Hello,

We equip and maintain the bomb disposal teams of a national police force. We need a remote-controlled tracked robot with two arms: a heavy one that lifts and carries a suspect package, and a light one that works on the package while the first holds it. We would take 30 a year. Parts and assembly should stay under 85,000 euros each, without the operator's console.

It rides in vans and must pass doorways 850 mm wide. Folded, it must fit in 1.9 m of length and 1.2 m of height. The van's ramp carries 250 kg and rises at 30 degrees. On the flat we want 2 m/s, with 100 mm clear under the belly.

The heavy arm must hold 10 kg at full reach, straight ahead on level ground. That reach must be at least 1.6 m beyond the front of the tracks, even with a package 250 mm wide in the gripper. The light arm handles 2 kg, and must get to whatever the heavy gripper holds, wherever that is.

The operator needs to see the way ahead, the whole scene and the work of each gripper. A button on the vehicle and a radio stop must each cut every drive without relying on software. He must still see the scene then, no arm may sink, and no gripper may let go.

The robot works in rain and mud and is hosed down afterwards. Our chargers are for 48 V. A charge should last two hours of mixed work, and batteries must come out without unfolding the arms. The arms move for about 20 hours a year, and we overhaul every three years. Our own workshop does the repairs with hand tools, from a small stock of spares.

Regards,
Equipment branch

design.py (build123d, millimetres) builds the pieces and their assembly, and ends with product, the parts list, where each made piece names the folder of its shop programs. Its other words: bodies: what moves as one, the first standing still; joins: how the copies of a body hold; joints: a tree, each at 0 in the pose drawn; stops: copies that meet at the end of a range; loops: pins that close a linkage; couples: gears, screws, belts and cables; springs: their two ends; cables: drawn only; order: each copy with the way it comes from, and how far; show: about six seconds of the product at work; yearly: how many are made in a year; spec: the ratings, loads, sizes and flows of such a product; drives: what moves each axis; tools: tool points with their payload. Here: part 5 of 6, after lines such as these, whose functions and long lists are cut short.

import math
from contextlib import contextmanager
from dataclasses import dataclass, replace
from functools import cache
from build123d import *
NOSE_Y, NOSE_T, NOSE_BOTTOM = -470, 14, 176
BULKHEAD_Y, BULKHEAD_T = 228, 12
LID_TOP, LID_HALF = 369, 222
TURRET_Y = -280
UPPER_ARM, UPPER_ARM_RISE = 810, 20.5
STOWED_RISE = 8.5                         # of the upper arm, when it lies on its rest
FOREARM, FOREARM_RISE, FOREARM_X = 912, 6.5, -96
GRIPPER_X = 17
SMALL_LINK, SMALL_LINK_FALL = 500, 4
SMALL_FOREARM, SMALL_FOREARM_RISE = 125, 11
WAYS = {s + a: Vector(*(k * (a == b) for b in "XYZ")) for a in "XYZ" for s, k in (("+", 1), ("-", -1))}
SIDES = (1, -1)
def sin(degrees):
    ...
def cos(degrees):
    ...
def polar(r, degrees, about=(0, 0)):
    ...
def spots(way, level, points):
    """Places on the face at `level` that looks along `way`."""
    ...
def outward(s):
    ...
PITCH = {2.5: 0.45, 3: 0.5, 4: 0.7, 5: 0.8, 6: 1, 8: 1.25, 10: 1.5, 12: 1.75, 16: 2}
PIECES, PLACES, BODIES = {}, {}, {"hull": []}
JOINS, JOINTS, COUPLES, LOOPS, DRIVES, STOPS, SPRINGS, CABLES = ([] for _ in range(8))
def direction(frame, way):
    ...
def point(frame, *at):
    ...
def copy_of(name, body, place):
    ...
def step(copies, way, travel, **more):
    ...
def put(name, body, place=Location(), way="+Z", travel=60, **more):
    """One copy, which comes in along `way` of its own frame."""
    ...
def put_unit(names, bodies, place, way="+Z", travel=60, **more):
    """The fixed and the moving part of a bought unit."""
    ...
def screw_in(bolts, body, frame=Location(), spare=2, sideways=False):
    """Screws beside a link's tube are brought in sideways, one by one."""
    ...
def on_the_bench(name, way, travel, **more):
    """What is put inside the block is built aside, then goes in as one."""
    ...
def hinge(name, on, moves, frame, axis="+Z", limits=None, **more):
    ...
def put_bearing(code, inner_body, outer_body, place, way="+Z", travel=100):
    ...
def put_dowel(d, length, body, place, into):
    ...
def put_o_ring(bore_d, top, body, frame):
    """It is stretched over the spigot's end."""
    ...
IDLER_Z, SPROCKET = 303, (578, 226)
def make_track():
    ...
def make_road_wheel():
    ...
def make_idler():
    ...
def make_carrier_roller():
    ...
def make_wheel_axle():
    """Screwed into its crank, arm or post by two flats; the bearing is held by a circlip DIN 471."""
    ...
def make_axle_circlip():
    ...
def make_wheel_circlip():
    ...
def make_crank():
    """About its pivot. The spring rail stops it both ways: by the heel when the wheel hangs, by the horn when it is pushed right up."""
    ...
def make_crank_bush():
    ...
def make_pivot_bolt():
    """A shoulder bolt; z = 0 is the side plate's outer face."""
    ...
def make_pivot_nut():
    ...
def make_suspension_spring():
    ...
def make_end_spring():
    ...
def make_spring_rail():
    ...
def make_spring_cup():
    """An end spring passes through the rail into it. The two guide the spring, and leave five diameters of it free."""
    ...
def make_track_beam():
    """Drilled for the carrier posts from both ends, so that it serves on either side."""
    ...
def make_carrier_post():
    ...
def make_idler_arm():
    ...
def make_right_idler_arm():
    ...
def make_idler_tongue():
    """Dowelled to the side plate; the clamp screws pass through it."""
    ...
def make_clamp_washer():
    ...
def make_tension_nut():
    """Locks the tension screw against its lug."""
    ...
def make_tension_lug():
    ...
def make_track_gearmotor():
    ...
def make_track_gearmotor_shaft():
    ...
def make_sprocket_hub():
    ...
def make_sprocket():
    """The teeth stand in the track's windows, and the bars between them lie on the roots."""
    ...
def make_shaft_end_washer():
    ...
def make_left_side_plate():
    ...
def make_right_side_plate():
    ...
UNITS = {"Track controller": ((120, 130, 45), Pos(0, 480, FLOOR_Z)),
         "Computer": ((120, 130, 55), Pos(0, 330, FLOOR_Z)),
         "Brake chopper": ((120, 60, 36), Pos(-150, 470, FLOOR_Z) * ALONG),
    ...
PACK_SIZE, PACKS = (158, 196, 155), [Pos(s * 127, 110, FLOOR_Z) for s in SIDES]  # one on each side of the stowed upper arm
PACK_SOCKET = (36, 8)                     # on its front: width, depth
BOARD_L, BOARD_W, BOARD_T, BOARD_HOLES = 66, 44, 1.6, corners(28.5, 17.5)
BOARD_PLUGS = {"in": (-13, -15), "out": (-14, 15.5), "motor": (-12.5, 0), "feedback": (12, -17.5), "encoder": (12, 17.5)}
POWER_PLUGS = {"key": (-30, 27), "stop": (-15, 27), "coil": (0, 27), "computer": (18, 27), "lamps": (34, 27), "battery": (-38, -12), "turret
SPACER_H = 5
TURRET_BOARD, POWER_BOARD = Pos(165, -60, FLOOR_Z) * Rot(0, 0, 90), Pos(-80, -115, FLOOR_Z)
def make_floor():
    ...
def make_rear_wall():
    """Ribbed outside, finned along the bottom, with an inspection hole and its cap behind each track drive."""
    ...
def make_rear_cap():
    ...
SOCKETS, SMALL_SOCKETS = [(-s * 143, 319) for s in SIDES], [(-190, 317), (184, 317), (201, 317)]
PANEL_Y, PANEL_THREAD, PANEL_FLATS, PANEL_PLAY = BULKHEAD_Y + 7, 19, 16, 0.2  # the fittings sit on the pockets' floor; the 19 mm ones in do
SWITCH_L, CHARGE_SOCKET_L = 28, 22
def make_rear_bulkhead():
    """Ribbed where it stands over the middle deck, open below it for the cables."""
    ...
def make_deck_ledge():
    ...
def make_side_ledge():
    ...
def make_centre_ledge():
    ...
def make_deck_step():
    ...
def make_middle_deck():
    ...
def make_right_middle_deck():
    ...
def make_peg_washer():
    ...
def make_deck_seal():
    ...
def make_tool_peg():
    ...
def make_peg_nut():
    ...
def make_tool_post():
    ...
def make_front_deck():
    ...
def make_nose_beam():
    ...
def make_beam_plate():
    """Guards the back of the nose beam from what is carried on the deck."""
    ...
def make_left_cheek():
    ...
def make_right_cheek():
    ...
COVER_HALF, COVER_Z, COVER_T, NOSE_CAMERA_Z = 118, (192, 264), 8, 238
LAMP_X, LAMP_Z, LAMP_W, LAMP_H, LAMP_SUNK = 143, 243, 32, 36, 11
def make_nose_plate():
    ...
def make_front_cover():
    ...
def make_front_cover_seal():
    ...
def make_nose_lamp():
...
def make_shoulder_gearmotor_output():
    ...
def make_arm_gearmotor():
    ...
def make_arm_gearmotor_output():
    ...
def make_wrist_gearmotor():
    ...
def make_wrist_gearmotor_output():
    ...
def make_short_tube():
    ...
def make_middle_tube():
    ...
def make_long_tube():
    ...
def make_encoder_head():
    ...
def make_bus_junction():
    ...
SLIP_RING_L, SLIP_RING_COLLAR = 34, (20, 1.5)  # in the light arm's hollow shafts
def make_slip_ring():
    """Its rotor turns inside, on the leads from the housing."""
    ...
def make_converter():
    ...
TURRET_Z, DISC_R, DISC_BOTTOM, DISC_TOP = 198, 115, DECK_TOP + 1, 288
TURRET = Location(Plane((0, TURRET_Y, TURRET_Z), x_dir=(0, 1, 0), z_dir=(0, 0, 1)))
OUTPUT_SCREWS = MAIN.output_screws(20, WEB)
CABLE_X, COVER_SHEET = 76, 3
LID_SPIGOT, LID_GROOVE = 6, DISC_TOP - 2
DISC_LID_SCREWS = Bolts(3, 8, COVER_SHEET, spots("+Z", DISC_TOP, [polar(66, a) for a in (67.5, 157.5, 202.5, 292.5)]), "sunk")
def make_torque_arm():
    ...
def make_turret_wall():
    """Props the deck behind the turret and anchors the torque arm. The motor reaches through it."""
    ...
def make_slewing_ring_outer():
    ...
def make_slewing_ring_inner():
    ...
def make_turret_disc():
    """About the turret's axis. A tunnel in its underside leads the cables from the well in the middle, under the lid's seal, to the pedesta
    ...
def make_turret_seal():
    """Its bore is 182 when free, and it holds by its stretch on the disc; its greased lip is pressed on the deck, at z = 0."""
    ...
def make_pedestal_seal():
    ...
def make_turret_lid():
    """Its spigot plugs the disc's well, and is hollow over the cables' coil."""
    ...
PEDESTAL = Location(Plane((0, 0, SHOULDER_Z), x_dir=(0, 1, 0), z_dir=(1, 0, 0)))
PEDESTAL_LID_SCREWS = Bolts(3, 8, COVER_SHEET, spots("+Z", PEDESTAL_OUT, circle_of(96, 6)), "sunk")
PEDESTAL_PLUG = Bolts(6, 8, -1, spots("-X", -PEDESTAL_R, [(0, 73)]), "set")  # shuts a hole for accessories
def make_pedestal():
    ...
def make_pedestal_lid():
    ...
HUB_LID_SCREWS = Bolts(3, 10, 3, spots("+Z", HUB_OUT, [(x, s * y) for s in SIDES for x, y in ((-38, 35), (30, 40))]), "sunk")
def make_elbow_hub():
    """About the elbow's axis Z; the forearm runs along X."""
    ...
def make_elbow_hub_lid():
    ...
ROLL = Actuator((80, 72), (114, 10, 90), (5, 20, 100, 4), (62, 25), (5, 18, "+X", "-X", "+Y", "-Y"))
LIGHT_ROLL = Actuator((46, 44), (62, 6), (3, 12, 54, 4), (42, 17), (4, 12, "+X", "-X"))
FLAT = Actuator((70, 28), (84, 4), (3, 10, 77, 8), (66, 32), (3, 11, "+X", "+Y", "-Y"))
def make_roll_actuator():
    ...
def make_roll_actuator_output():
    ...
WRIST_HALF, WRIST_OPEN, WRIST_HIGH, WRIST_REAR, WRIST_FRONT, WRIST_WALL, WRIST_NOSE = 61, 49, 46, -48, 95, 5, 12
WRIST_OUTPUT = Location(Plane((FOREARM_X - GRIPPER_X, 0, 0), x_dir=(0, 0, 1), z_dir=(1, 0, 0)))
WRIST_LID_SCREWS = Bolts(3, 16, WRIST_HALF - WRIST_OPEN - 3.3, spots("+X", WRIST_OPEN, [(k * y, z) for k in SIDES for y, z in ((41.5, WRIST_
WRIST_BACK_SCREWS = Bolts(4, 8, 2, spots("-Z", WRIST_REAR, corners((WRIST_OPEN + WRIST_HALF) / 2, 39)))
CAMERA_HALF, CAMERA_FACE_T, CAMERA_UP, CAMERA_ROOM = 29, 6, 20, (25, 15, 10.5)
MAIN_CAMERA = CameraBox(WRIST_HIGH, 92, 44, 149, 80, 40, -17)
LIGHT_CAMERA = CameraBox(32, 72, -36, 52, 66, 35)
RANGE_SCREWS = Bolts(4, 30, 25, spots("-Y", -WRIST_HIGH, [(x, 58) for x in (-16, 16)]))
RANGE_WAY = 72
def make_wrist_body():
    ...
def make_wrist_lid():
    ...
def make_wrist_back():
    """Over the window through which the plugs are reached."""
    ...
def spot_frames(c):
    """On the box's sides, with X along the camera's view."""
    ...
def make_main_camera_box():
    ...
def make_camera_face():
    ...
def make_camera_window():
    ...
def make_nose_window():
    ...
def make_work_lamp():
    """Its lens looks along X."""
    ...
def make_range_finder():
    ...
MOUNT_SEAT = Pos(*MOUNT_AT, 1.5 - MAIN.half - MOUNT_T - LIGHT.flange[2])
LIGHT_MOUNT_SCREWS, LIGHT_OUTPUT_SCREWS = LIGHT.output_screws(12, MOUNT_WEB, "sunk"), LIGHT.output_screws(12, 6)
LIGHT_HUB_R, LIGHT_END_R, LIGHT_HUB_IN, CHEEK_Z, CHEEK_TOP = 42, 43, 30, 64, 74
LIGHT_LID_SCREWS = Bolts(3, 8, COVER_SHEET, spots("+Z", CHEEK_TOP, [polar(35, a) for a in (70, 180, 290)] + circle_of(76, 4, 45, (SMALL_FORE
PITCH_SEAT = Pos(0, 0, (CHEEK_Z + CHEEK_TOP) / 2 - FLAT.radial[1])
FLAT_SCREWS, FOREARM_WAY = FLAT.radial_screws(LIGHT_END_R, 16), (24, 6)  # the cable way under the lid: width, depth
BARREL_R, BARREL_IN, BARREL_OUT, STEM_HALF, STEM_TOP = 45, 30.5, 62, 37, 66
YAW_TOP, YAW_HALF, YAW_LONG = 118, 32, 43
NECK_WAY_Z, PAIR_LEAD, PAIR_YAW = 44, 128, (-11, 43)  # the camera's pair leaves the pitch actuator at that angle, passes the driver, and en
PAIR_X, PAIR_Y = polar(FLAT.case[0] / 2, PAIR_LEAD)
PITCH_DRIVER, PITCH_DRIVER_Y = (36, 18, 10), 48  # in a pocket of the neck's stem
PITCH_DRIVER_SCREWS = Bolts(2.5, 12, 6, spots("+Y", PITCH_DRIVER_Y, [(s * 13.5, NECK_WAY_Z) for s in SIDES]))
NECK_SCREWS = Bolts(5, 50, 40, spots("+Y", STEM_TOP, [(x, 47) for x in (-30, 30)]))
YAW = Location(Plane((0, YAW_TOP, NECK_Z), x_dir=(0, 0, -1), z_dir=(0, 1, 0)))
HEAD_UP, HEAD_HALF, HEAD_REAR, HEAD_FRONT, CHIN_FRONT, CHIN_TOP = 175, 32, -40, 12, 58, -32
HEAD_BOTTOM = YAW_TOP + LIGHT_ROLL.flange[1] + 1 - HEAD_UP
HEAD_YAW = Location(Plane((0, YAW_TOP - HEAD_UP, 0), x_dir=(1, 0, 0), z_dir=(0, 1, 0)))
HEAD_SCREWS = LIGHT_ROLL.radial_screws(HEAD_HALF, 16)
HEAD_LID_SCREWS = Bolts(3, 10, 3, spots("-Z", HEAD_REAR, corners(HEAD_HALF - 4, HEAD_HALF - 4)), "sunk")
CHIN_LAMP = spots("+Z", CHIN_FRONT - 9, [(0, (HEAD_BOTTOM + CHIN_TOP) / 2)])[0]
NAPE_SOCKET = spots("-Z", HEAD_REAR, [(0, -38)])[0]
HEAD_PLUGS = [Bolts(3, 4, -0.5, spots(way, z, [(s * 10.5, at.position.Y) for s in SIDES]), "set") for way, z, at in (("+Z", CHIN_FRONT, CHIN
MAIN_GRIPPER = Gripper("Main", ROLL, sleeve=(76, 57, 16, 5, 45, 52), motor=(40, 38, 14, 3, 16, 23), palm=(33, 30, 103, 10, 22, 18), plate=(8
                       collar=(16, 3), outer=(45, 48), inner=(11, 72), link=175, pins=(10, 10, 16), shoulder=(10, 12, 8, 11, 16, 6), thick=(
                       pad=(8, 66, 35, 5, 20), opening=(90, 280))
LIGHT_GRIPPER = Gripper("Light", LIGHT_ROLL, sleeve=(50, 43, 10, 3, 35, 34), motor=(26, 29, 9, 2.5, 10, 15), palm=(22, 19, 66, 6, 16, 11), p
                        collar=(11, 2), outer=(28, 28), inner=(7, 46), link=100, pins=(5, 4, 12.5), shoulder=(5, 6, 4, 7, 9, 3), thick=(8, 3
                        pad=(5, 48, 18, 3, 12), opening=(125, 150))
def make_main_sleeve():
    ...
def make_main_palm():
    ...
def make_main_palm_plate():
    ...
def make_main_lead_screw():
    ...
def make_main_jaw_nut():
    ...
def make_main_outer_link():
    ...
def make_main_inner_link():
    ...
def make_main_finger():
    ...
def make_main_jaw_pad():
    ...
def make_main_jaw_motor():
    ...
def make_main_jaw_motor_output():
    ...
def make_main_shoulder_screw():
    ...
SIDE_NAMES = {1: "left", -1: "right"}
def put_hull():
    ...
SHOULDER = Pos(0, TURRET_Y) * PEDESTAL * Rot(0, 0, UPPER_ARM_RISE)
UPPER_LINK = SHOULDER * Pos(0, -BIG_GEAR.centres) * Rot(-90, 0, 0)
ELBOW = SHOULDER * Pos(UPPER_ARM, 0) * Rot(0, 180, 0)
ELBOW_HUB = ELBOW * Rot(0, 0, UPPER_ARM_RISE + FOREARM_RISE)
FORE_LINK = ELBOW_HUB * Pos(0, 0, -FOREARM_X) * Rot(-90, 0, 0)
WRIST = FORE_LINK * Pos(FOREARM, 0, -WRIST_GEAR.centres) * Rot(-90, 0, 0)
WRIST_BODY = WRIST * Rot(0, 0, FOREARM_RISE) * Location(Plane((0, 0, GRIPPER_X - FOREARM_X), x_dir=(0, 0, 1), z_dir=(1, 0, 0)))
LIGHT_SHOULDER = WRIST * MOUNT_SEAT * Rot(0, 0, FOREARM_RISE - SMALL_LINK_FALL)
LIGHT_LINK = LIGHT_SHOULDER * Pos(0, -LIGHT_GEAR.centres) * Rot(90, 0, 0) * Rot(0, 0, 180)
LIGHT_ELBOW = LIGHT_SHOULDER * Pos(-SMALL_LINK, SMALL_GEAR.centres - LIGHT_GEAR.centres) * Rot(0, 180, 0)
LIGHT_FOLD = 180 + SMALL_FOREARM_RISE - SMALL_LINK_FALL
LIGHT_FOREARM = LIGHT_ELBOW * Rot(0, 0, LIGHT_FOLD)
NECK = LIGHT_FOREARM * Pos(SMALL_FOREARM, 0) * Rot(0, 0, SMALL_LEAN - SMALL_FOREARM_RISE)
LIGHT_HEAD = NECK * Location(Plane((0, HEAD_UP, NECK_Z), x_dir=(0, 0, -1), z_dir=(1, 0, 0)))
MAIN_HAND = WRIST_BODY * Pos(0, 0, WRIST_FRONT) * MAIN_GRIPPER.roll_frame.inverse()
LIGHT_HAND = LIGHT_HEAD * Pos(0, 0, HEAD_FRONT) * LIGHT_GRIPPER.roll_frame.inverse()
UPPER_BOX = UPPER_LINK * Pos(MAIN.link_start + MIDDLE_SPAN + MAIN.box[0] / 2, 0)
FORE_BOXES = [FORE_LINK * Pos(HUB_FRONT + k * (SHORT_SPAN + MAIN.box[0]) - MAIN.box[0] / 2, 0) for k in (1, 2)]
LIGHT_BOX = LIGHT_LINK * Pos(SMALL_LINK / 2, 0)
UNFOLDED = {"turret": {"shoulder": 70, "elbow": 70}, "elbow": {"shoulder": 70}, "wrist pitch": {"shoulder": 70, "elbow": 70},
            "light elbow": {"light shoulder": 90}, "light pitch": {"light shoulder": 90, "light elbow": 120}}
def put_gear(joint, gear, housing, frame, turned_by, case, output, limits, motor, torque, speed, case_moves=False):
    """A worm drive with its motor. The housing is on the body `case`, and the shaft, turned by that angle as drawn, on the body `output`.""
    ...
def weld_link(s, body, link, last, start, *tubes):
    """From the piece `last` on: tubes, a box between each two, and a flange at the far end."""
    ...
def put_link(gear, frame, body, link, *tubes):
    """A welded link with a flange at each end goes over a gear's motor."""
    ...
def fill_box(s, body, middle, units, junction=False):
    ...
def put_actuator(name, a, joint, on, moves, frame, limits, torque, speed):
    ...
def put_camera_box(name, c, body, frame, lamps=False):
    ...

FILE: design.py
def put_gripper(g, hand, frame, newtons):
    """The force is that at the nut; the jaws get a twelfth of it. The screw locks itself, so the grip lasts without current."""
    name, jaws, posed, widest = g.name, f"{g.name.lower()} jaws", *g.opening
    rotor, angle, nut = f"{jaws} screw", g.angle(posed), frame * Pos(0, 0, g.nut_at(posed))
    high = g.palm[1]
    pin, nut_pin = (2 * half // 5 * 5 for half in (high, g.palm[5]))
    with on_the_bench(hand, direction(frame, "+Z"), 20):
        palm = put(f"{name} palm", hand, frame)
        motor = put_unit((f"{name} jaw motor", f"{name} jaw motor output"), (hand, rotor), frame, "-Z", 15)
        screw_in(g.motor_screws, hand, frame)
        with on_the_bench(f"{jaws} nut", direction(frame, "+X"), 3 * g.palm[0]):
            nut_copy = put(f"{name} jaw nut", jaws, nut)
            for k in SIDES:
                put_dowel(g.pins[1], nut_pin, jaws, nut * spots("+Y", -nut_pin / 2, [(k * g.pins[2], 0)])[0], nut_copy)
        put_bearing(g.screw[1], rotor, hand, frame * Pos(0, 0, g.seat), travel=g.palm[4])
        screw = put(f"{name} lead screw", rotor, frame, travel=g.palm[2] + g.screw[4])
        put_bearing(g.screw[1], rotor, hand, frame * Pos(0, 0, g.palm[2] - g.bearing[2]), travel=15)
        put(f"{name} palm plate", hand, frame, travel=10)
        screw_in(g.plate_screws, hand, frame)
        put(f"{name} sleeve", hand, frame, "-Z", g.motor[1] + 5)
        screw_in(g.sleeve_screws, hand, frame)
        for s in SIDES:
            half, label = frame * Rot(0, 0, 90 - 90 * s), f"{name.lower()} {SIDE_NAMES[s]}"
            outer, inner = (half * Pos(x, 0, z) * Rot(0, angle, 0) for x, z in (g.outer, g.inner))
            knuckle = outer * Pos(0, 0, g.link) * Rot(0, -angle, 0)
            put(f"{name} outer link", f"{label} outer link", outer, (cos(g.mid), 0, sin(g.mid)), 2 * g.lever)
            put_dowel(g.pins[0], pin, hand, outer * Rot(-90, 0, 0) * Pos(0, 0, -pin / 2), palm)
            with on_the_bench(f"{label} finger", direction(knuckle, "+Z"), 3 * g.boss[0]):
                finger = put(f"{name} finger", f"{label} finger", knuckle)
                put(f"{name} jaw pad", f"{label} finger", knuckle, "-X", 5)
                screw_in(g.pad_screws, f"{label} finger", knuckle)
            put_dowel(g.pins[0], pin, f"{label} finger", knuckle * Rot(-90, 0, 0) * Pos(0, 0, -pin / 2), finger)
            for way, k, level in (("+Y", 1, "upper"), ("-Y", -1, "lower")):
                link = f"{label} {level} link"
                put(f"{name} inner link", link, inner * Pos(0, k * (high + g.shoulder[1] / 2) - g.shoulder[1] / 2 + 0.1), way, 5)
                for body, z in ((hand, 0), (f"{label} finger", g.link)):
                    put(f"{name} shoulder screw", body, inner * spots(way, k * high, [(0, z)])[0], travel=2 * g.shoulder[1] + 2)
                hinge(link, hand, link, inner, "+Y")
                LOOPS.append({"between": [link, f"{label} finger"], "at": point(inner, 0, k * high, g.link), "axis": direction(inner, "+Y")})
            hinge(f"{label} outer link", hand, f"{label} outer link", outer, "+Y")
            hinge(f"{label} finger", f"{label} outer link", f"{label} finger", knuckle, "+Y")
            LOOPS.append({"type": "slot", "between": [f"{label} outer link", jaws], "at": point(half, g.pins[2], 0, g.nut_at(posed)), "axis": direction(half, "+Y"),
                          "along": direction(outer, (cos(g.mid), 0, sin(g.mid)))})
    for bolts in g.radial_screws:
        screw_in(bolts, hand, frame)
    stroke = [round(g.nut_at(opening) - g.nut_at(posed), 2) for opening in (0, widest)]
    JOINTS.append({"name": jaws, "type": "slide", "on": hand, "moves": jaws, "at": point(nut, 0, 0, 0), "axis": direction(nut, "+Z"), "range": stroke})
    hinge(rotor, hand, rotor, frame)
    COUPLES.append({"follows": rotor, "drive": jaws, "ratio": -360 / PITCH[g.screw[0]], "between": [screw, nut_copy]})
    STOPS.append({"joint": jaws, "at": stroke[0], "between": [f"{name} jaw pad-1", f"{name} jaw pad-2"]})
    DRIVES.append({"joint": jaws, "by": motor, "rated": newtons, "peak": 1.2 * newtons, "speed": 3, "brake": False})


def put_lid(name, screws, body, frame, way="+Z"):
    put(name, body, frame, way, 10)
    screw_in(screws, body, frame, spare=20)

def put_main_arm():
    turret, post = Pos(0, TURRET_Y), Pos(0, TURRET_Y) * PEDESTAL
    with on_the_bench("turret lid", [0, 0, 1], 15):
        put("Turret lid", "turret", turret)
        put_o_ring(MAIN.flange[0], LID_GROOVE, "turret", turret)
    screw_in(DISC_LID_SCREWS, "turret", turret)
    stowed = STOWED_RISE - UPPER_ARM_RISE
    with on_the_bench("upper arm", [-1, 0, 0], 20):
        put_gear("shoulder", SHOULDER_GEAR, "Shoulder housing", SHOULDER, -UPPER_ARM_RISE, "upper arm", "turret", (stowed, 199), "Shoulder", 1120, 10, case_moves=True)
        put_link(SHOULDER_GEAR, SHOULDER, "upper arm", UPPER_LINK, "Middle tube", "Long tube")
        with on_the_bench("elbow", direction(UPPER_LINK, "+X"), MAIN.motor[1] + 5):
            put_gear("elbow", BIG_GEAR, "Elbow housing", ELBOW, UPPER_ARM_RISE + FOREARM_RISE, "upper arm", "forearm", (-14, 256), "Arm", 640, 17)
        screw_in(MAIN.corner_screws, "upper arm", ELBOW * BIG_GEAR.motor_frame, sideways=True)
        fill_box(MAIN, "upper arm", UPPER_BOX, ["Driver board"] * 2, junction=True)
    STOPS.append({"joint": "shoulder", "at": stowed, "between": ["Long tube-1", "Arm rest-1"]})
    screw_in(OUTPUT_SCREWS, "turret", post)
    put_lid("Pedestal lid", PEDESTAL_LID_SCREWS, "turret", post)
    screw_in(PEDESTAL_PLUG, "turret", post)
    with on_the_bench("forearm weldment", direction(ELBOW_HUB, "+Z"), 20):
        weld_link(MAIN, "forearm", FORE_LINK, put("Elbow hub", "forearm", ELBOW_HUB), HUB_FRONT - SOCKET, "Short tube", "Short tube", "Long tube")
    screw_in(OUTPUT_SCREWS, "forearm", ELBOW_HUB)
    put_lid("Elbow hub lid", HUB_LID_SCREWS, "forearm", ELBOW_HUB)
    with on_the_bench("wrist", direction(FORE_LINK, "+X"), WRIST_SIZE.motor[1] + 5):
        put_gear("wrist pitch", WRIST_GEAR, "Wrist housing", WRIST, FOREARM_RISE, "forearm", "wrist", (-127, 113), "Wrist", 140, 26)
        screw_in(PLUG_SCREWS, "forearm", WRIST * WRIST_GEAR.motor_frame)
        put("Grease plug", "forearm", WRIST * GREASE_PLUG, travel=12)
    screw_in(MAIN.corner_screws, "forearm", WRIST * WRIST_GEAR.motor_frame, sideways=True)
    fill_box(MAIN, "forearm", FORE_BOXES[0], ["Converter"], junction=True)
    fill_box(MAIN, "forearm", FORE_BOXES[1], ["Driver board"])
    put("Wrist body", "wrist", WRIST_BODY, "+X", 15)
    screw_in(OUTPUT_SCREWS, "wrist", WRIST_BODY * WRIST_OUTPUT)
    put_actuator("Roll actuator", ROLL, "wrist roll", "wrist", "hand", WRIST_BODY * Pos(0, 0, WRIST_FRONT), None, 45, 60)
    put_lid("Wrist lid", WRIST_LID_SCREWS, "wrist", WRIST_BODY, "+X")
    put_lid("Wrist back", WRIST_BACK_SCREWS, "wrist", WRIST_BODY, "-Z")
    put_gripper(MAIN_GRIPPER, "hand", MAIN_HAND, 7400)
    put_camera_box("Main camera box", MAIN_CAMERA, "wrist", WRIST_BODY, lamps=True)
    put("Range finder", "wrist", WRIST_BODY, "-Y", 10)
    screw_in(RANGE_SCREWS, "wrist", WRIST_BODY)


def put_light_arm():
    with on_the_bench("light link", [-1, 0, 0], 10):
        put_gear("light shoulder", LIGHT_GEAR, "Light housing", LIGHT_SHOULDER, SMALL_LINK_FALL - FOREARM_RISE, "light link", "forearm", (-5, 175), "Light", 89, 26, case_moves=True)
        put_link(LIGHT_GEAR, LIGHT_SHOULDER, "light link", LIGHT_LINK, "Light tube", "Light tube")
        with on_the_bench("light elbow", direction(LIGHT_LINK, "+X"), LIGHT.motor[1] + 5):
            put_gear("light elbow", SMALL_GEAR, "Small housing", LIGHT_ELBOW, LIGHT_FOLD, "light link", "light forearm", (-5, 265), "Light", 67, 35)
            put("Grease plug", "light link", LIGHT_ELBOW * ELBOW_PLUG, travel=12)
        screw_in(LIGHT.corner_screws, "light link", LIGHT_ELBOW * SMALL_GEAR.motor_frame, sideways=True)
        fill_box(LIGHT, "light link", LIGHT_BOX, ["Driver board"] * 2)
        put("Light arm mount", "forearm", WRIST, travel=10)
        screw_in(LIGHT_MOUNT_SCREWS, "forearm", WRIST * MOUNT_SEAT)
    screw_in(ARM_MOUNT_SCREWS, "forearm", WRIST)
    with on_the_bench("light forearm", [-1, 0, 0], 10):
        put("Neck", "light neck", NECK)
        output = LIGHT_FOREARM * Pos(SMALL_FOREARM, 0) * PITCH_SEAT
        step(unit := [copy_of("Flat actuator", "light neck", NECK * PITCH_SEAT), copy_of("Flat actuator output", "light forearm", output)], direction(NECK, "+Z"), FLAT.case[1] + 10)
        screw_in(FLAT.mounting, "light neck", NECK * PITCH_SEAT)
        put("Light forearm", "light forearm", LIGHT_FOREARM, travel=40)
        for bolts in FLAT_SCREWS:
            screw_in(bolts, "light forearm", output)
    hinge("light pitch", "light forearm", "light neck", output, limits=(-170, 30), after=UNFOLDED["light pitch"])
    DRIVES.append({"joint": "light pitch", "by": unit, "rated": 20, "peak": 40, "speed": 45, "brake": True})
    screw_in(LIGHT_OUTPUT_SCREWS, "light forearm", LIGHT_FOREARM)
    put_lid("Light forearm lid", LIGHT_LID_SCREWS, "light forearm", LIGHT_FOREARM)
    put("Pitch driver", "light neck", NECK, "+Y", 25)
    screw_in(PITCH_DRIVER_SCREWS, "light neck", NECK)
    put("Yaw housing", "light neck", NECK, "+Y", 10)
    screw_in(NECK_SCREWS, "light neck", NECK)
    put_actuator("Light actuator", LIGHT_ROLL, "light yaw", "light neck", "light head", NECK * YAW, (-120, 120), 8, 60)
    put("Light head", "light head", LIGHT_HEAD, "+Y", 15)
    for bolts in HEAD_SCREWS:
        screw_in(bolts, "light head", LIGHT_HEAD * HEAD_YAW)
    put("Spot lamp", "light head", LIGHT_HEAD * CHIN_LAMP, travel=20)
    put("Service socket", "light head", LIGHT_HEAD * NAPE_SOCKET, travel=10)
    for bolts in HEAD_PLUGS:
        screw_in(bolts, "light head", LIGHT_HEAD)
    put_actuator("Light actuator", LIGHT_ROLL, "light roll", "light head", "light hand", LIGHT_HEAD * Pos(0, 0, HEAD_FRONT), None, 8, 60)
    put_lid("Light head lid", HEAD_LID_SCREWS, "light head", LIGHT_HEAD, "-Z")
    put_gripper(LIGHT_GRIPPER, "light hand", LIGHT_HAND, 1500)
    put_camera_box("Light camera box", LIGHT_CAMERA, "light head", LIGHT_HEAD)


put_hull()
put_main_arm()
put_light_arm()
RANGES = {joint["name"]: joint.get("range") for joint in JOINTS}


# ================================================================ cables
# Fine-stranded, with thin FEP insulation. Contacts are crimped first, and go into their plugs after threading.

HEAVY_D, PHASE_D, CORE_D = 10, 6, 4       # single cores of 25, 10 and 6 mm2
BRANCH_D, SLIM_D = 5.5, 4.5               # CAN, and a core for each of a plug's four power contacts: 0.75 mm2 (16 A in all), or 0.5 mm2 (12 A)
DATA_D, PAIR_D = 3.5, 2                   # CAN with an Ethernet pair; an Ethernet pair alone, or a sensor's leads
TRUNK = ((DATA_D, 2, -1.1), (CORE_D, 1, 0), (CORE_D, 0, 0))  # data, return and 48 V: diameter, lane, and place across the lane
COIL_R, COIL_PITCH, CORE_GAP = 14, 20, 4.5


def run(body, frame, *stations):
    """Points of a cable's way: (x, y, z, direction) in a frame."""
    return [[body, point(frame, *s[:3]), direction(frame, s[3] if isinstance(s[3], str) else Vector(s[3]).normalized())] for s in stations]


def hull(*stations):
    return run("hull", Location(), *stations)


def back(way):
    return [[body, at, [-v for v in along]] for body, at, along in way[::-1]]


def plug(body, board, at):
    """Leaves a board by one of its upright plugs."""
    return run(body, board, (*at, BOARD_T, "+Z"))


def cable(d, *ways):
    CABLES.append({"d": d, "finish": "black rubber", "through": [station for way in ways for station in way]})


def beside_motor(gear, frame, body, lane, aside=0):
    """Along the motor, through its plate and the housing's cable way, into the encoder's room. Lanes count toward the joint's axis."""
    s = gear.size
    at = polar(s.ways[1], gear.hand * (s.ways[2][lane] + math.degrees(aside / s.ways[1])))
    start = s.link_start + 40 if body == "hull" else s.motor_z + s.motor[1]
    return run(body, frame * gear.motor_frame, *((*at, z, "-Z") for z in (start, s.room[2] + s.room[3] - 3)))


def coil(gear, frame, case, output, core, top, heading):
    """Up a hollow shaft in a loose coil of six turns or seven, which opens and closes by under a tenth as the joint turns: the cores bend a little, and don't twist.
    They come in side by side under the shaft's end, and leave about the height `top`, with that heading."""
    sense, level = -gear.hand, -gear.size.half - 2.5
    start = math.degrees(math.atan2(*gear.tip[::-1])) + 90 * sense
    turn = (sense * (heading - start) - 90) % 360 + 360 * ((top - level) // COIL_PITCH)
    rise, count = (top - level) / (turn - 120), round(turn / 60)
    places = [(*polar(-32, start + 90 * sense, polar(COIL_R + (core - 1) * CORE_GAP, start)), level, (*polar(1, start + 75 * sense), 0))]
    for angle in (turn * k / count for k in range(count + 1)):
        climbed = angle - 120 * core
        places.append((*polar(COIL_R - CORE_GAP * min(climbed, 0) / 120, start + sense * angle), level + rise * max(climbed, 0),
                       (*polar(COIL_R, start + sense * (angle + 90 + 7 * (climbed < -20))), math.degrees(rise) * (climbed > 0))))
    return run(case, frame, *places[:count // 2]) + run(output, frame, *places[count // 2:])


def to_slip_ring(gear, frame, lane, aside):
    """In the light link: from a cable way, over the shaft's end and up its bore."""
    s, way = gear.size, -Vector(gear.tip).normalized()
    spot, bend, level = way.cross(WAYS["+Z"]) * gear.hand * 3.5 * lane + way * 2, 3 * SLIM_D, -s.half - 0.5
    return beside_motor(gear, frame, "light link", lane, aside) + run("light link", frame, (*tuple(spot - way * bend)[:2], level, way),
                                                                      *((spot.X, spot.Y, z, "+Z") for z in (level + bend, s.flange[2] - SLIP_RING_L)))


def encoder_lead(gear, frame, body):
    """From the read head, round the locknut, and out by the nearest lane."""
    s = gear.size
    r, level = (s.nut[0] / 2 + s.room[0]) / 2, s.room[1] - s.half - 3
    round_nut = [(*polar(r, 90 - gear.hand * a), level, (*polar(1, 90 - gear.hand * (a + 90)), 0)) for a in (math.degrees(math.asin(12 / r)), 90)]
    return (run(body, frame, *round_nut, (0.72 * gear.tip[0], 0.6 * gear.tip[1], level, "-Y"))
            + back(beside_motor(gear, frame, body, -1, (s.liner[0] - PAIR_D) / 2)))


def motor_lead(gear, frame, body, x=0):
    s = gear.size
    return run(body, frame * gear.motor_frame, (x, 0, s.motor_z + s.motor[1], "+Z"))


def wire_joint(gear, frame, body, board):
    d = 3.5 if gear.size is LIGHT else 5
    cable(d, motor_lead(gear, frame, body), back(plug(body, board, BOARD_PLUGS["motor"])))
    cable(PAIR_D, motor_lead(gear, frame, body, d + 2), back(plug(body, board, BOARD_PLUGS["feedback"])))
    cable(PAIR_D, encoder_lead(gear, frame, body), back(plug(body, board, BOARD_PLUGS["encoder"])))


def junction_port(body, box, end, k):
    """On an end of a box's junction block."""
    return run(body, box * JUNCTION, (end * JUNCTION_SIZE[0] / 2, 12 * (k - 1), 10, outward(end)))


def junction_branch(body, box, end):
    """On its top, under the input of the board at that end."""
    return run(body, box * JUNCTION, (end * 24, -end * 14, JUNCTION_SIZE[2], "+Z"))


def unit_top(name, x=0, y=0):
    size, place = UNITS[name]
    return run("hull", Pos(place.position), (x, y, size[2], "+Z"))


def power_plug(name):
    return plug("hull", POWER_BOARD * Pos(0, 0, SPACER_H), POWER_PLUGS[name])


def channel(s, z):
    """Forward through the bulkhead, and along the side plate past the packs."""
    return hull((s * 198, 245, z, "-Y"), (s * 216, 195, z, "-Y"), (s * 221, 140, z, "-Y"), (s * 221, 0, z, "-Y"))


def wire_power():
    socket, bend, middle = PACKS[0].position.Y - PACK_SIZE[1] / 2 - PACK_SOCKET[1], 3.1 * HEAVY_D, PACKS[0].position.X
    studs = [unit_top("Main fuse", x) for x in (19, 7)] + [unit_top("Return bar", 0, y) for y in (-3, 9)]
    for s, z, stud in zip(SIDES * 2, (236, 236, 250, 250), studs):
        start, (x, y, _) = s * (middle - 8), stud[0][1]
        cable(HEAVY_D, hull((start, socket, z, "-Y"), (start - s * (socket - y), y, z, outward(-s)), (x + s * bend, y, z, outward(-s)), (x, y, z - bend, "-Z")), back(stud))
    cable(HEAVY_D, hull((-80, -28, 150, "-X"), (-136, -28, 150, "-X")))
    cable(PHASE_D, hull((-136, -56, 150, "+X"), (-80, -56, 150, "+X")))
    for s, start in ((-1, hull((-136, -14, 176, "+X"), (-61, -14, 176, "+X"), (-30, 17, 176, "+Y"))), (1, hull((15, -20, 148, "+Y"), (15, 10, 148, "+Y")))):
        cable(HEAVY_D, start, hull((s * 30, 200, 196, "+Y"), (s * 30, 240, 196, "+Y"), (s * 78, 325, 196, "+Y"), (s * 100, 400, 153, "+Y"), (s * 60, 440, 153, outward(-s))))
        for k, d in enumerate((PHASE_D, PHASE_D, PHASE_D, 4)):
            cable(d, unit_top("Track controller", s * 43, 15 * k - 30), hull((s * 93, 450 + 15 * k, SPROCKET[1], outward(s))))
    for y in (490, 505):
        cable(PHASE_D, hull((-60, y, 153, "-X"), (-120, y, 153, "-X")))
    cable(3.5, hull((-150, -64, 180, "-Y"), (-134, -110, 180, (1, -1, 0))), back(power_plug("battery")))
    cable(3.5, unit_top("Return bar", 0, -13), hull((-12, -77, 190, (-2, -1, 0)), (-92, -114, 180, (-2, -1, 0))), back(power_plug("battery")))
    cable(3, hull((-136, -50, 175, "+X")), back(power_plug("coil")))
    key, charge = PANEL_Y + SWITCH_L, PANEL_Y + CHARGE_SOCKET_L
    from_pack = lambda z: hull((-middle - 10, socket, z, "-Y"), (-middle - 30, -16, z, "-X"), (-205, -16, z, "-X")) + back(channel(-1, z))
    cable(4, from_pack(256), hull((-198, 262, 256, "+Y"), (-195, 297, 290, "+Z"), (-165, 297, 324, "+X"), (-139, key, 324, "-Y")))
    cable(4, hull((-146, key, 315, "+Y"), (-168, 283, 308, "-X"), (-207, 280, 275, "-Z"), (-203, 274, 226, "-Z")), channel(-1, 198), hull((-180, -88, 198, "+X")), back(power_plug("key")))
    cable(5, from_pack(266), hull((-178, 266, 276, "+X"), (-100, 272, 290, "+X"), (120, 279, 310, "+X"), (143, charge, 319, "-Y")))
    cable(5, hull((8 - middle, socket, 266, "-Y"), (28 - middle, -16, 266, "+X"), (middle - 28, -16, 266, "+X"), (middle - 8, socket, 266, "+Y")))


def wire_controls():
    cable(4, hull((-192, 555, 334, "-Z"), (-200, 520, 295, "-Y"), (-205, 330, 230, "-Y")), channel(-1, 208), hull((-180, -88, 208, "+X")), back(power_plug("stop")))
    cable(4, hull((-184, 555, 334, "-Z"), (-160, 530, 300, (1, -1, 0)), (-110, 505, 295, "+X"), (170, 505, 295, "+X"), (205, 505, 260, "-Z"), (205, 505, 175, "-Z"), (180, 505, 150, "-X")))
    cable(4, hull((120, 500, 150, "-X"), (60, 500, 150, "-X")))
    cable(5, hull((120, 465, 150, "-X"), (90, 455, 170, (-1, -1, 2)), (30, 425, 270, (-1, 0, 2)), (5, 420, LID_TOP - RADIO_SIZE[2], "+Z")))
    cable(5, hull((-60, 290, 172, "-X"), (-160, 300, 172, "-X"), (-192, 290, 196, (0, -1, 1))), channel(-1, 218), hull((-180, -88, 218, "+X")), back(power_plug("computer")))
    cable(4, hull((0, 395, 160, "+Y"), (0, 415, 160, "+Y")))
    cable(5, hull((-20, 380, 186, "+Z"), (-20, 410, LID_TOP - RADIO_SIZE[2], "+Z")))
    for x, place in zip((15, -95), ANTENNAS):
        cable(3, hull((x, 440, 350, (x, 0, 0))), run("hull", place, (-math.copysign(18, x), 0, 350 - place.position.Z, (x, 0, 0)), (0, 0, 0, "+Z")))
    cable(4, run("hull", HEAD, (0, 0, HEAD_SOCKET + 2.3, "-Z")), run("hull", MAST, (0, 0, -30, "-Z")), hull((70, 380, 290, (-1, -0.5, -1)), (40, 360, 186, "-Z")))
    for k, (x, z) in enumerate(SMALL_SOCKETS):
        cable(3, hull((x, BULKHEAD_Y + 13, z, "+Y"), (0.6 * x, 300 + 8 * k, z - 15, (-x, 0, 0)), (0.2 * x, 300 + 8 * k, 186, "-Z")))
    cable(4, hull((0, NOSE_Y + COVER_T + 26, NOSE_CAMERA_Z, "+Y"), (60, -395, 225, "+X"), (175, -300, 215, "+Y"), (175, -160, 215, "+Y")), back(channel(1, 208)),
          hull((192, 295, 190, (0, 1, -1)), (160, 310, 172, "-X"), (60, 310, 172, "-X")))
    cable(3, hull((-LAMP_X, NOSE_Y + NOSE_T + 18, 230, "+Y"), (-110, -200, 172, "+Y"), (-75, -115, 175, (1, 1, 0))), back(power_plug("lamps")))
    cable(3, hull((LAMP_X, NOSE_Y + NOSE_T + 18, 230, "+Y"), (100, -405, 215, "-X"), (-95, -405, 215, "-X"), (-135, NOSE_Y + NOSE_T + 18, 215, "-Y")))
    turret = lambda name: back(plug("hull", TURRET_BOARD * Pos(0, 0, SPACER_H), BOARD_PLUGS[name]))
    cable(BRANCH_D, power_plug("turret"), hull((BIG_GEAR.centres, -110, 238, "+X")), turret("in"))
    cable(5, hull((BIG_GEAR.centres + MAIN.motor[0] / 2, -20, TURRET_Z, "+X")), turret("motor"))
    cable(PAIR_D, hull((BIG_GEAR.centres + MAIN.motor[0] / 2, -10, TURRET_Z, "+X")), turret("feedback"))
    cable(PAIR_D, encoder_lead(BIG_GEAR, TURRET, "hull"), hull((90, -90, 158, (1, 1, 0)), (130, -58, 160, (2, 1, 0))), turret("encoder"))


def wire_trunk():
    """From the hull through turret and shoulder to the upper arm's junction block, and on through the elbow to the forearm's."""
    post, groove, bend = Pos(0, TURRET_Y) * PEDESTAL, DISC_BOTTOM + 6, 13
    sources = (hull((60, 295, 172, "+X"), (160, 295, 172, "+X"), (194, 280, 186, (0, -2, 1))) + channel(1, 198) + hull((221, -85, 192, "-Y"), (180, -118, 150, "-X"), (100, -115, 150, "-X")),
               unit_top("Return bar", 0, -22) + hull((30, -87, 178, (1, -1, 0)), (62, -112, 161, (1, -1, 0))),
               unit_top("Arm fuse", 17) + hull((-20, -70, 182, (3, -2, 0)), (66, -102, 156, (1, -1, 0))))
    for core, ((d, *lane), source) in enumerate(zip(TRUNK, sources)):
        y = CORE_GAP * (core - 1)
        cable(d, source, beside_motor(BIG_GEAR, TURRET, "hull", *lane), coil(BIG_GEAR, TURRET, "hull", "turret", core, groove - TURRET_Z, 255),
              run("turret", Pos(0, TURRET_Y), (MAIN.flange[0] / 2, y, groove, "+X"), (CABLE_X - bend, y, groove, "+X"), (CABLE_X, y, groove + bend, "+Z")),
              run("turret", post, (y, -MAIN.flange[0] / 2, CABLE_X, "+Y")), back(coil(BIG_GEAR, SHOULDER, "upper arm", "turret", core, CABLE_X + 2, 255 - UPPER_ARM_RISE)),
              back(beside_motor(SHOULDER_GEAR, SHOULDER, "upper arm", *lane)), back(junction_port("upper arm", UPPER_BOX, -1, core)))
        cable(d, junction_port("upper arm", UPPER_BOX, 1, core), beside_motor(BIG_GEAR, ELBOW, "upper arm", *lane),
              coil(BIG_GEAR, ELBOW, "upper arm", "forearm", core, -FOREARM_X, UPPER_ARM_RISE + FOREARM_RISE), back(junction_port("forearm", FORE_BOXES[0], -1, core)))


def wire_camera(c, body, frame, source):
    rear = c.front - 26
    cable(PAIR_D, source, run(body, frame, (c.way_x, c.top - CAMERA_UP - 13, c.way, "+Y"), (c.way_x, c.top - CAMERA_UP + 2, c.way + 16, "+Z"), (0, c.top - CAMERA_UP + 2, rear, "+Z")))
    cable(PAIR_D, run(body, frame, (0, c.top - CAMERA_UP, c.rear + 6, "+Z"), (0, c.top - CAMERA_UP, c.front - c.depth - 2, "+Z"), (8, c.top - CAMERA_UP + 8, c.way + 18, "+Z"), (8, c.top - CAMERA_UP + 8, rear, "+Z")))


def wire_main_arm():
    converter, wrist_board = (box * board_frames(MAIN)[0] for box in FORE_BOXES)
    for end, gear, frame, board in zip(SIDES, (BIG_GEAR, SHOULDER_GEAR), (ELBOW, SHOULDER), board_frames(MAIN)):
        cable(BRANCH_D, junction_branch("upper arm", UPPER_BOX, end), back(plug("upper arm", UPPER_BOX * board, BOARD_PLUGS["in"])))
        wire_joint(gear, frame, "upper arm", UPPER_BOX * board)
    cable(SLIM_D, junction_branch("forearm", FORE_BOXES[0], 1), run("forearm", converter, (12, -12, 16, "-Z")))
    cable(BRANCH_D, junction_port("forearm", FORE_BOXES[0], 1, 0), run("forearm", wrist_board, (30, -15, 48, "-X")), back(plug("forearm", wrist_board, BOARD_PLUGS["in"])))
    wire_joint(WRIST_GEAR, WRIST, "forearm", wrist_board)
    into_wrist = lambda core: coil(WRIST_GEAR, WRIST, "forearm", "wrist", core, GRIPPER_X - FOREARM_X - 20, FOREARM_RISE)
    cable(SLIM_D, run("forearm", converter, (-12, 10, 16, "+Z"), (-36, 10, 40, "-X")), beside_motor(WRIST_GEAR, WRIST, "forearm", 1), into_wrist(1),
          run("wrist", WRIST_BODY, (-19, COIL_R, WRIST_FRONT - ROLL.case[1], "+Z")))
    x, gap, way = MAIN_CAMERA.way_x, WRIST_HIGH - WRIST_WALL - PAIR_D, MAIN_CAMERA.way
    wire_camera(MAIN_CAMERA, "wrist", WRIST_BODY, junction_port("forearm", FORE_BOXES[0], 1, 2) + beside_motor(WRIST_GEAR, WRIST, "forearm", 2) + into_wrist(0)
                + run("wrist", WRIST_BODY, (-14, 27, 11, "+Y"), (x, gap, 22, "+Z"), (x, gap, way - 7, "+Z"), (x, gap + 7, way, "+Y")))
    for s, lamp in zip(SIDES, spot_frames(MAIN_CAMERA)):
        cable(PAIR_D, run("wrist", WRIST_BODY * lamp, (0, 0, -5, "-Z")), run("wrist", WRIST_BODY, (s * 11, lamp.position.Y, MAIN_CAMERA.front - 26, "+Z")))
    cable(4, run("wrist", WRIST_BODY, (0, -ROLL.case[0] / 2, RANGE_WAY, "-Y"), (0, -WRIST_HIGH, RANGE_WAY, "-Y")))
    return plug("forearm", wrist_board, BOARD_PLUGS["out"]) + run("forearm", wrist_board, (-42, 10, 32, "-X"))


def wire_light_arm(supply):
    far, near = (LIGHT_BOX * frame for frame in board_frames(LIGHT))
    collar, bend = LIGHT.flange[2] + SLIP_RING_COLLAR[1], 20
    for d, source, lane, aside, y in ((SLIM_D, supply, 0, 0, -2), (PAIR_D, junction_port("forearm", FORE_BOXES[0], 1, 1), 2, -PAIR_D, 3)):
        cable(d, source, beside_motor(WRIST_GEAR, WRIST, "forearm", lane, aside), run("forearm", WRIST * MOUNT_SEAT, (-12, y - 9, collar + 15, (4, 3, 0)), (0, y, collar, "-Z")))
    cable(SLIM_D, back(to_slip_ring(LIGHT_GEAR, LIGHT_SHOULDER, 0, 0)), back(plug("light link", near, BOARD_PLUGS["in"])))
    cable(SLIM_D, plug("light link", near, BOARD_PLUGS["out"]), run("light link", near, (BOARD_X, BOARD_PLUGS["out"][1], 36, "+X")), back(plug("light link", far, BOARD_PLUGS["in"])))
    cable(SLIM_D, plug("light link", far, BOARD_PLUGS["out"]), run("light link", far, (-17, 0, 19, (-1, -5, 0))), to_slip_ring(SMALL_GEAR, LIGHT_ELBOW, 0, 0))
    cable(PAIR_D, back(to_slip_ring(LIGHT_GEAR, LIGHT_SHOULDER, 1, -1)), to_slip_ring(SMALL_GEAR, LIGHT_ELBOW, 1, -1))
    wire_joint(LIGHT_GEAR, LIGHT_SHOULDER, "light link", near)
    wire_joint(SMALL_GEAR, LIGHT_ELBOW, "light link", far)
    level, drum, top, case = CHEEK_TOP - FOREARM_WAY[1] / 2, SMALL_FOREARM - FLAT.output[0] / 2, YAW_TOP - HEAD_UP + LIGHT_ROLL.output[1], LIGHT_ROLL.case[0] / 2
    for d, y in ((SLIM_D, -2), (PAIR_D, 3)):
        cable(d, run("light forearm", LIGHT_FOREARM, (0, y, collar, "+Z"), (0, y, level - bend, "+Z"), (bend, y, level, "+X"), (drum, y, level, "+X")))
    for ends in ((FLAT.case[0] / 2, PITCH_DRIVER_Y), (PITCH_DRIVER_Y + PITCH_DRIVER[2], YAW_TOP - LIGHT_ROLL.case[1])):
        cable(SLIM_D, run("light neck", NECK, *((0, y, NECK_WAY_Z, "+Y") for y in ends)))
    cable(PAIR_D, run("light neck", NECK, *((PAIR_X, y, NECK_WAY_Z, "+Y") for y in (PAIR_Y, PITCH_DRIVER_Y + 6)),
                      *((PAIR_YAW[0], y, PAIR_YAW[1], "+Y") for y in (STEM_TOP + 3, YAW_TOP - LIGHT_ROLL.case[1]))))
    cable(SLIM_D, run("light head", LIGHT_HEAD, (0, top, 2, "+Y"), (0, -case, 2, "+Y")))
    # From the yaw actuator's slip ring the camera's pair goes along the two grooves, round the back of the roll actuator.
    groove, rear, way = case + 1.5, HEAD_FRONT - LIGHT_ROLL.case[1], LIGHT_CAMERA.way
    wire_camera(LIGHT_CAMERA, "light head", LIGHT_HEAD,
                run("light head", LIGHT_HEAD, (0, top, -1.5, "+Y"), (0, -groove - 7, -1.5, "+Y"), (0, -groove, -8.5, "-Z"), (0, -groove, rear + 2, "-Z"), (0, 7 - groove, rear - 5, "+Y"),
                    (0, groove - 7, rear - 5, "+Y"), (0, groove, rear + 2, "+Z"), (0, groove, way - 7, "+Z"), (0, groove + 7, way, "+Y")))
    for s, place, stem in ((1, CHIN_LAMP, 5), (-1, NAPE_SOCKET, 6)):
        cable(PAIR_D, run("light head", LIGHT_HEAD * place, (0, 0, -stem, "-Z")), run("light head", LIGHT_HEAD, (0, HEAD_BOTTOM + 9.7, s * LIGHT_ROLL.output[0] / 2, (0, 0, -s))))


def wire_hand(g, hand, frame):
    cable(4, run(hand, frame * g.roll_frame, (0, 0, g.roll.output[1], "+Z")), run(hand, frame, (0, 0, -g.motor[1], "+Z")))


wire_power()
wire_controls()
wire_trunk()
wire_light_arm(wire_main_arm())
wire_hand(MAIN_GRIPPER, "hand", MAIN_HAND)
wire_hand(LIGHT_GRIPPER, "light hand", LIGHT_HAND)

if __name__ == "__main__":
    assembly = Compound(children=[
        *[place * make_right_side_plate() for place in PLACES["Right side plate"]],  # Right side plate
        *[place * make_side_ledge() for place in PLACES["Side ledge"]],  # Side ledge
        *[place * make_centre_ledge() for place in PLACES["Centre ledge"]],  # Centre ledge
        *[place * make_track_gearmotor() for place in PLACES["Track gearmotor"]],  # Track gearmotor
        *[place * make_track_gearmotor_shaft() for place in PLACES["Track gearmotor shaft"]],  # Track gearmotor shaft
        *[place * make_crank() for place in PLACES["Crank"]],  # Crank
        *[place * make_crank_bush() for place in PLACES["Crank bush"]],  # Crank bush
        *[place * make_pivot_bolt() for place in PLACES["Pivot bolt"]],  # Pivot bolt
        *[place * make_pivot_nut() for place in PLACES["Pivot nut"]],  # Pivot nut
        *[place * make_rear_wall() for place in PLACES["Rear wall"]],  # Rear wall
        *[place * make_rear_cap() for place in PLACES["Rear cap"]],  # Rear cap
        *[place * make_rear_bulkhead() for place in PLACES["Rear bulkhead"]],  # Rear bulkhead
        *[place * make_deck_ledge() for place in PLACES["Deck ledge"]],  # Deck ledge
        *[place * make_main_switch() for place in PLACES["Main switch"]],  # Main switch
        *[place * make_panel_nut() for place in PLACES["Panel nut"]],  # Panel nut
        *[place * make_charge_socket() for place in PLACES["Charge socket"]],  # Charge socket
        *[place * make_service_socket() for place in PLACES["Service socket"]],  # Service socket
        *[place * make_nose_plate() for place in PLACES["Nose plate"]],  # Nose plate
        *[place * make_nose_lamp() for place in PLACES["Nose lamp"]],  # Nose lamp
        *[place * make_lamp_window() for place in PLACES["Lamp window"]],  # Lamp window
        *[place * make_front_cover_seal() for place in PLACES["Front cover seal"]],  # Front cover seal
        *[place * make_front_cover() for place in PLACES["Front cover"]],  # Front cover
        *[place * make_camera_module() for place in PLACES["Camera module"]],  # Camera module
        *[place * make_nose_window() for place in PLACES["Nose window"]],  # Nose window

        *[place * make_front_deck() for place in PLACES["Front deck"]],  # Front deck
        *[place * make_nose_beam() for place in PLACES["Nose beam"]],  # Nose beam
        *[place * make_beam_plate() for place in PLACES["Beam plate"]],  # Beam plate
        *[place * make_tool_post() for place in PLACES["Tool post"]],  # Tool post
        *[place * make_slewing_ring_outer() for place in PLACES["Slewing ring outer"]],  # Slewing ring outer
        *[place * make_slewing_ring_inner() for place in PLACES["Slewing ring inner"]],  # Slewing ring inner
        *[place * make_turret_disc() for place in PLACES["Turret disc"]],  # Turret disc
        *[place * make_pedestal() for place in PLACES["Pedestal"]],  # Pedestal
        *[place * make_shoulder_housing() for place in PLACES["Shoulder housing"]],  # Shoulder housing
        *[place * make_main_output_shaft() for place in PLACES["Main output shaft"]],  # Main output shaft
        *[place * make_main_gear_cover() for place in PLACES["Dark gear cover"]],  # Dark gear cover
        *[place * make_main_shim() for place in PLACES["Main shim"]],  # Main shim
        *[place * make_main_shaft_seal() for place in PLACES["Main shaft seal"]],  # Main shaft seal
        *[place * make_main_wheel() for place in PLACES["Main wheel"]],  # Main wheel
        *[place * make_main_locknut() for place in PLACES["Main locknut"]],  # Main locknut
        *[place * make_main_encoder_ring() for place in PLACES["Main encoder ring"]],  # Main encoder ring
        *[place * make_encoder_head() for place in PLACES["Encoder head"]],  # Encoder head
        *[place * make_main_encoder_lid() for place in PLACES["Dark encoder lid"]],  # Dark encoder lid
        *[place * make_main_worm() for place in PLACES["Main worm"]],  # Main worm
        *[place * make_main_worm_washer() for place in PLACES["Main worm washer"]],  # Main worm washer
        *[place * make_main_worm_cap() for place in PLACES["Dark worm cap"]],  # Dark worm cap
        *[place * make_main_motor_plate() for place in PLACES["Main motor plate"]],  # Main motor plate
        *[place * make_main_cable_bush() for place in PLACES["Main cable bush"]],  # Main cable bush
        *[place * make_arm_gearmotor() for place in PLACES["Arm gearmotor"]],  # Arm gearmotor
        *[place * make_arm_gearmotor_output() for place in PLACES["Arm gearmotor output"]],  # Arm gearmotor output
        *[place * make_torque_arm() for place in PLACES["Torque arm"]],  # Torque arm
        *[place * make_turret_wall() for place in PLACES["Turret wall"]],  # Turret wall
        *[place * make_deck_step() for place in PLACES["Deck step"]],  # Deck step
        *[place * make_left_side_plate() for place in PLACES["Left side plate"]],  # Left side plate
        *[place * make_floor() for place in PLACES["Floor"]],  # Floor
        *[place * make_track_controller() for place in PLACES["Track controller"]],  # Track controller
        *[place * make_computer() for place in PLACES["Computer"]],  # Computer
        *[place * make_brake_chopper() for place in PLACES["Brake chopper"]],  # Brake chopper
        *[place * make_stop_receiver() for place in PLACES["Stop receiver"]],  # Stop receiver
        *[place * make_contactor() for place in PLACES["Contactor"]],  # Contactor
        *[place * make_main_fuse() for place in PLACES["Main fuse"]],  # Main fuse
        *[place * make_arm_fuse() for place in PLACES["Arm fuse"]],  # Arm fuse
        *[place * make_return_bar() for place in PLACES["Return bar"]],  # Return bar
        *[place * make_board_spacer() for place in PLACES["Board spacer"]],  # Board spacer
        *[place * make_driver_board() for place in PLACES["Driver board"]],  # Driver board
        *[place * make_power_board() for place in PLACES["Power board"]],  # Power board
        *[place * make_left_cheek() for place in PLACES["Left cheek"]],  # Left cheek
        *[place * make_end_spring() for place in PLACES["End spring"]],  # End spring
        *[place * make_suspension_spring() for place in PLACES["Suspension spring"]],  # Suspension spring
        *[place * make_spring_rail() for place in PLACES["Spring rail"]],  # Spring rail
        *[place * make_spring_cup() for place in PLACES["Spring cup"]],  # Spring cup
        *[place * make_wheel_axle() for place in PLACES["Wheel axle"]],  # Wheel axle
        *[place * make_road_wheel() for place in PLACES["Road wheel"]],  # Road wheel
        *[place * make_wheel_circlip() for place in PLACES["Wheel circlip"]],  # Wheel circlip
        *[place * make_axle_circlip() for place in PLACES["Axle circlip"]],  # Axle circlip
        *[place * make_track_beam() for place in PLACES["Track beam"]],  # Track beam
        *[place * make_carrier_post() for place in PLACES["Carrier post"]],  # Carrier post
        *[place * make_carrier_roller() for place in PLACES["Carrier roller"]],  # Carrier roller
        *[place * make_sprocket_hub() for place in PLACES["Sprocket hub"]],  # Sprocket hub
        *[place * make_shaft_end_washer() for place in PLACES["Shaft end washer"]],  # Shaft end washer
        *[place * make_sprocket() for place in PLACES["Sprocket"]],  # Sprocket
        *[place * make_idler_arm() for place in PLACES["Idler arm"]],  # Idler arm
        *[place * make_tension_lug() for place in PLACES["Tension lug"]],  # Tension lug
        *[place * make_idler_tongue() for place in PLACES["Idler tongue"]],  # Idler tongue
        *[place * make_clamp_washer() for place in PLACES["Clamp washer"]],  # Clamp washer
        *[place * make_tension_nut() for place in PLACES["Tension nut"]],  # Tension nut
        *[place * make_idler() for place in PLACES["Idler"]],  # Idler
        *[place * make_track() for place in PLACES["Track"]],  # Track
        *[place * make_right_cheek() for place in PLACES["Right cheek"]],  # Right cheek
        *[place * make_right_idler_arm() for place in PLACES["Right idler arm"]],  # Right idler arm
        *[place * make_battery_pack() for place in PLACES["Battery pack"]],  # Battery pack
        *[place * make_middle_deck() for place in PLACES["Middle deck"]],  # Middle deck
        *[place * make_right_middle_deck() for place in PLACES["Right middle deck"]],  # Right middle deck
        *[place * make_deck_seal() for place in PLACES["Deck seal"]],  # Deck seal
        *[place * make_pack_pad() for place in PLACES["Pack pad"]],  # Pack pad
        *[place * make_tool_peg() for place in PLACES["Tool peg"]],  # Tool peg
        *[place * make_peg_washer() for place in PLACES["Peg washer"]],  # Peg washer
        *[place * make_peg_nut() for place in PLACES["Peg nut"]],  # Peg nut
        *[place * make_rear_lid() for place in PLACES["Rear lid"]],  # Rear lid
        *[place * make_rear_lid_seal() for place in PLACES["Rear lid seal"]],  # Rear lid seal
        *[place * make_hatch_seal() for place in PLACES["Hatch seal"]],  # Hatch seal
        *[place * make_side_hatch_seal() for place in PLACES["Side hatch seal"]],  # Side hatch seal
        *[place * make_hatch() for place in PLACES["Hatch"]],  # Hatch
        *[place * make_radio() for place in PLACES["Radio"]],  # Radio
        *[place * make_arm_rest() for place in PLACES["Arm rest"]],  # Arm rest
        *[place * make_mast_foot() for place in PLACES["Mast foot"]],  # Mast foot
        *[place * make_breather() for place in PLACES["Breather"]],  # Breather
        *[place * make_mast_gland() for place in PLACES["Mast gland"]],  # Mast gland
        *[place * make_side_hatch() for place in PLACES["Side hatch"]],  # Side hatch
        *[place * make_stop_button() for place in PLACES["Stop button"]],  # Stop button
        *[place * make_stop_button_nut() for place in PLACES["Stop button nut"]],  # Stop button nut
        *[place * make_antenna_mount() for place in PLACES["Antenna mount"]],  # Antenna mount
        *[place * make_antenna_base() for place in PLACES["Antenna base"]],  # Antenna base
        *[place * make_antenna_whip() for place in PLACES["Antenna whip"]],  # Antenna whip
        *[place * make_antenna_coil() for place in PLACES["Antenna coil"]],  # Antenna coil
        *[place * make_mast_tube() for place in PLACES["Mast tube"]],  # Mast tube
        *[place * make_mast_head() for place in PLACES["Mast head"]],  # Mast head
        *[place * make_mast_camera() for place in PLACES["Mast camera"]],  # Mast camera
        *[place * make_turret_lid() for place in PLACES["Turret lid"]],  # Turret lid
        *[place * make_turret_seal() for place in PLACES["Turret seal"]],  # Turret seal
        *[place * make_shoulder_gearmotor() for place in PLACES["Shoulder gearmotor"]],  # Shoulder gearmotor
        *[place * make_shoulder_gearmotor_output() for place in PLACES["Shoulder gearmotor output"]],  # Shoulder gearmotor output
        *[place * make_main_link_flange() for place in PLACES["Main link flange"]],  # Main link flange
        *[place * make_middle_tube() for place in PLACES["Middle tube"]],  # Middle tube
        *[place * make_main_driver_box() for place in PLACES["Main driver box"]],  # Main driver box
        *[place * make_long_tube() for place in PLACES["Long tube"]],  # Long tube
        *[place * make_elbow_housing() for place in PLACES["Elbow housing"]],  # Elbow housing
        *[place * make_main_gear_cover() for place in PLACES["Main gear cover"]],  # Main gear cover
        *[place * make_main_encoder_lid() for place in PLACES["Main encoder lid"]],  # Main encoder lid
        *[place * make_main_worm_cap() for place in PLACES["Main worm cap"]],  # Main worm cap
        *[place * make_bus_junction() for place in PLACES["Bus junction"]],  # Bus junction
        *[place * make_main_box_lid() for place in PLACES["Main box lid"]],  # Main box lid
        *[place * make_pedestal_lid() for place in PLACES["Pedestal lid"]],  # Pedestal lid
        *[place * make_pedestal_seal() for place in PLACES["Pedestal seal"]],  # Pedestal seal
        *[place * make_elbow_hub() for place in PLACES["Elbow hub"]],  # Elbow hub
        *[place * make_short_tube() for place in PLACES["Short tube"]],  # Short tube
        *[place * make_elbow_hub_lid() for place in PLACES["Elbow hub lid"]],  # Elbow hub lid
        *[place * make_wrist_housing() for place in PLACES["Wrist housing"]],  # Wrist housing
        *[place * make_wrist_output_shaft() for place in PLACES["Wrist output shaft"]],  # Wrist output shaft
        *[place * make_wrist_gear_cover() for place in PLACES["Wrist gear cover"]],  # Wrist gear cover
        *[place * make_wrist_wheel() for place in PLACES["Wrist wheel"]],  # Wrist wheel
        *[place * make_wrist_worm_cap() for place in PLACES["Wrist worm cap"]],  # Wrist worm cap
        *[place * make_wrist_gearmotor() for place in PLACES["Wrist gearmotor"]],  # Wrist gearmotor
        *[place * make_wrist_gearmotor_output() for place in PLACES["Wrist gearmotor output"]],  # Wrist gearmotor output
        *[place * make_grease_plug() for place in PLACES["Grease plug"]],  # Grease plug
        *[place * make_converter() for place in PLACES["Converter"]],  # Converter
        *[place * make_wrist_body() for place in PLACES["Wrist body"]],  # Wrist body
        *[place * make_roll_actuator() for place in PLACES["Roll actuator"]],  # Roll actuator
        *[place * make_roll_actuator_output() for place in PLACES["Roll actuator output"]],  # Roll actuator output
        *[place * make_wrist_lid() for place in PLACES["Wrist lid"]],  # Wrist lid
        *[place * make_wrist_back() for place in PLACES["Wrist back"]],  # Wrist back
        *[place * make_main_palm() for place in PLACES["Main palm"]],  # Main palm
        *[place * make_main_jaw_motor() for place in PLACES["Main jaw motor"]],  # Main jaw motor
        *[place * make_main_jaw_motor_output() for place in PLACES["Main jaw motor output"]],  # Main jaw motor output
        *[place * make_main_jaw_nut() for place in PLACES["Main jaw nut"]],  # Main jaw nut
        *[place * make_main_lead_screw() for place in PLACES["Main lead screw"]],  # Main lead screw
        *[place * make_main_palm_plate() for place in PLACES["Main palm plate"]],  # Main palm plate
        *[place * make_main_sleeve() for place in PLACES["Main sleeve"]],  # Main sleeve
        *[place * make_main_outer_link() for place in PLACES["Main outer link"]],  # Main outer link
        *[place * make_main_finger() for place in PLACES["Main finger"]],  # Main finger
        *[place * make_main_jaw_pad() for place in PLACES["Main jaw pad"]],  # Main jaw pad
        *[place * make_main_inner_link() for place in PLACES["Main inner link"]],  # Main inner link
        *[place * make_main_shoulder_screw() for place in PLACES["Main shoulder screw"]],  # Main shoulder screw
        *[place * make_main_camera_box() for place in PLACES["Main camera box"]],  # Main camera box
        *[place * make_work_lamp() for place in PLACES["Work lamp"]],  # Work lamp
        *[place * make_camera_face() for place in PLACES["Camera face"]],  # Camera face
        *[place * make_camera_window() for place in PLACES["Camera window"]],  # Camera window
        *[place * make_range_finder() for place in PLACES["Range finder"]],  # Range finder
        *[place * make_light_housing() for place in PLACES["Light housing"]],  # Light housing
        *[place * make_light_output_shaft() for place in PLACES["Light output shaft"]],  # Light output shaft
        *[place * make_light_gear_cover() for place in PLACES["Light gear cover"]],  # Light gear cover
        *[place * make_light_shim() for place in PLACES["Light shim"]],  # Light shim
        *[place * make_light_shaft_seal() for place in PLACES["Light shaft seal"]],  # Light shaft seal
        *[place * make_light_wheel() for place in PLACES["Light wheel"]],  # Light wheel
        *[place * make_light_locknut() for place in PLACES["Light locknut"]],  # Light locknut
        *[place * make_light_encoder_ring() for place in PLACES["Light encoder ring"]],  # Light encoder ring
        *[place * make_slip_ring() for place in PLACES["Slip ring"]],  # Slip ring
        *[place * make_light_encoder_lid() for place in PLACES["Light encoder lid"]],  # Light encoder lid
        *[place * make_light_worm() for place in PLACES["Light worm"]],  # Light worm
        *[place * make_light_worm_washer() for place in PLACES["Light worm washer"]],  # Light worm washer
        *[place * make_light_worm_cap() for place in PLACES["Light worm cap"]],  # Light worm cap
        *[place * make_light_motor_plate() for place in PLACES["Light motor plate"]],  # Light motor plate
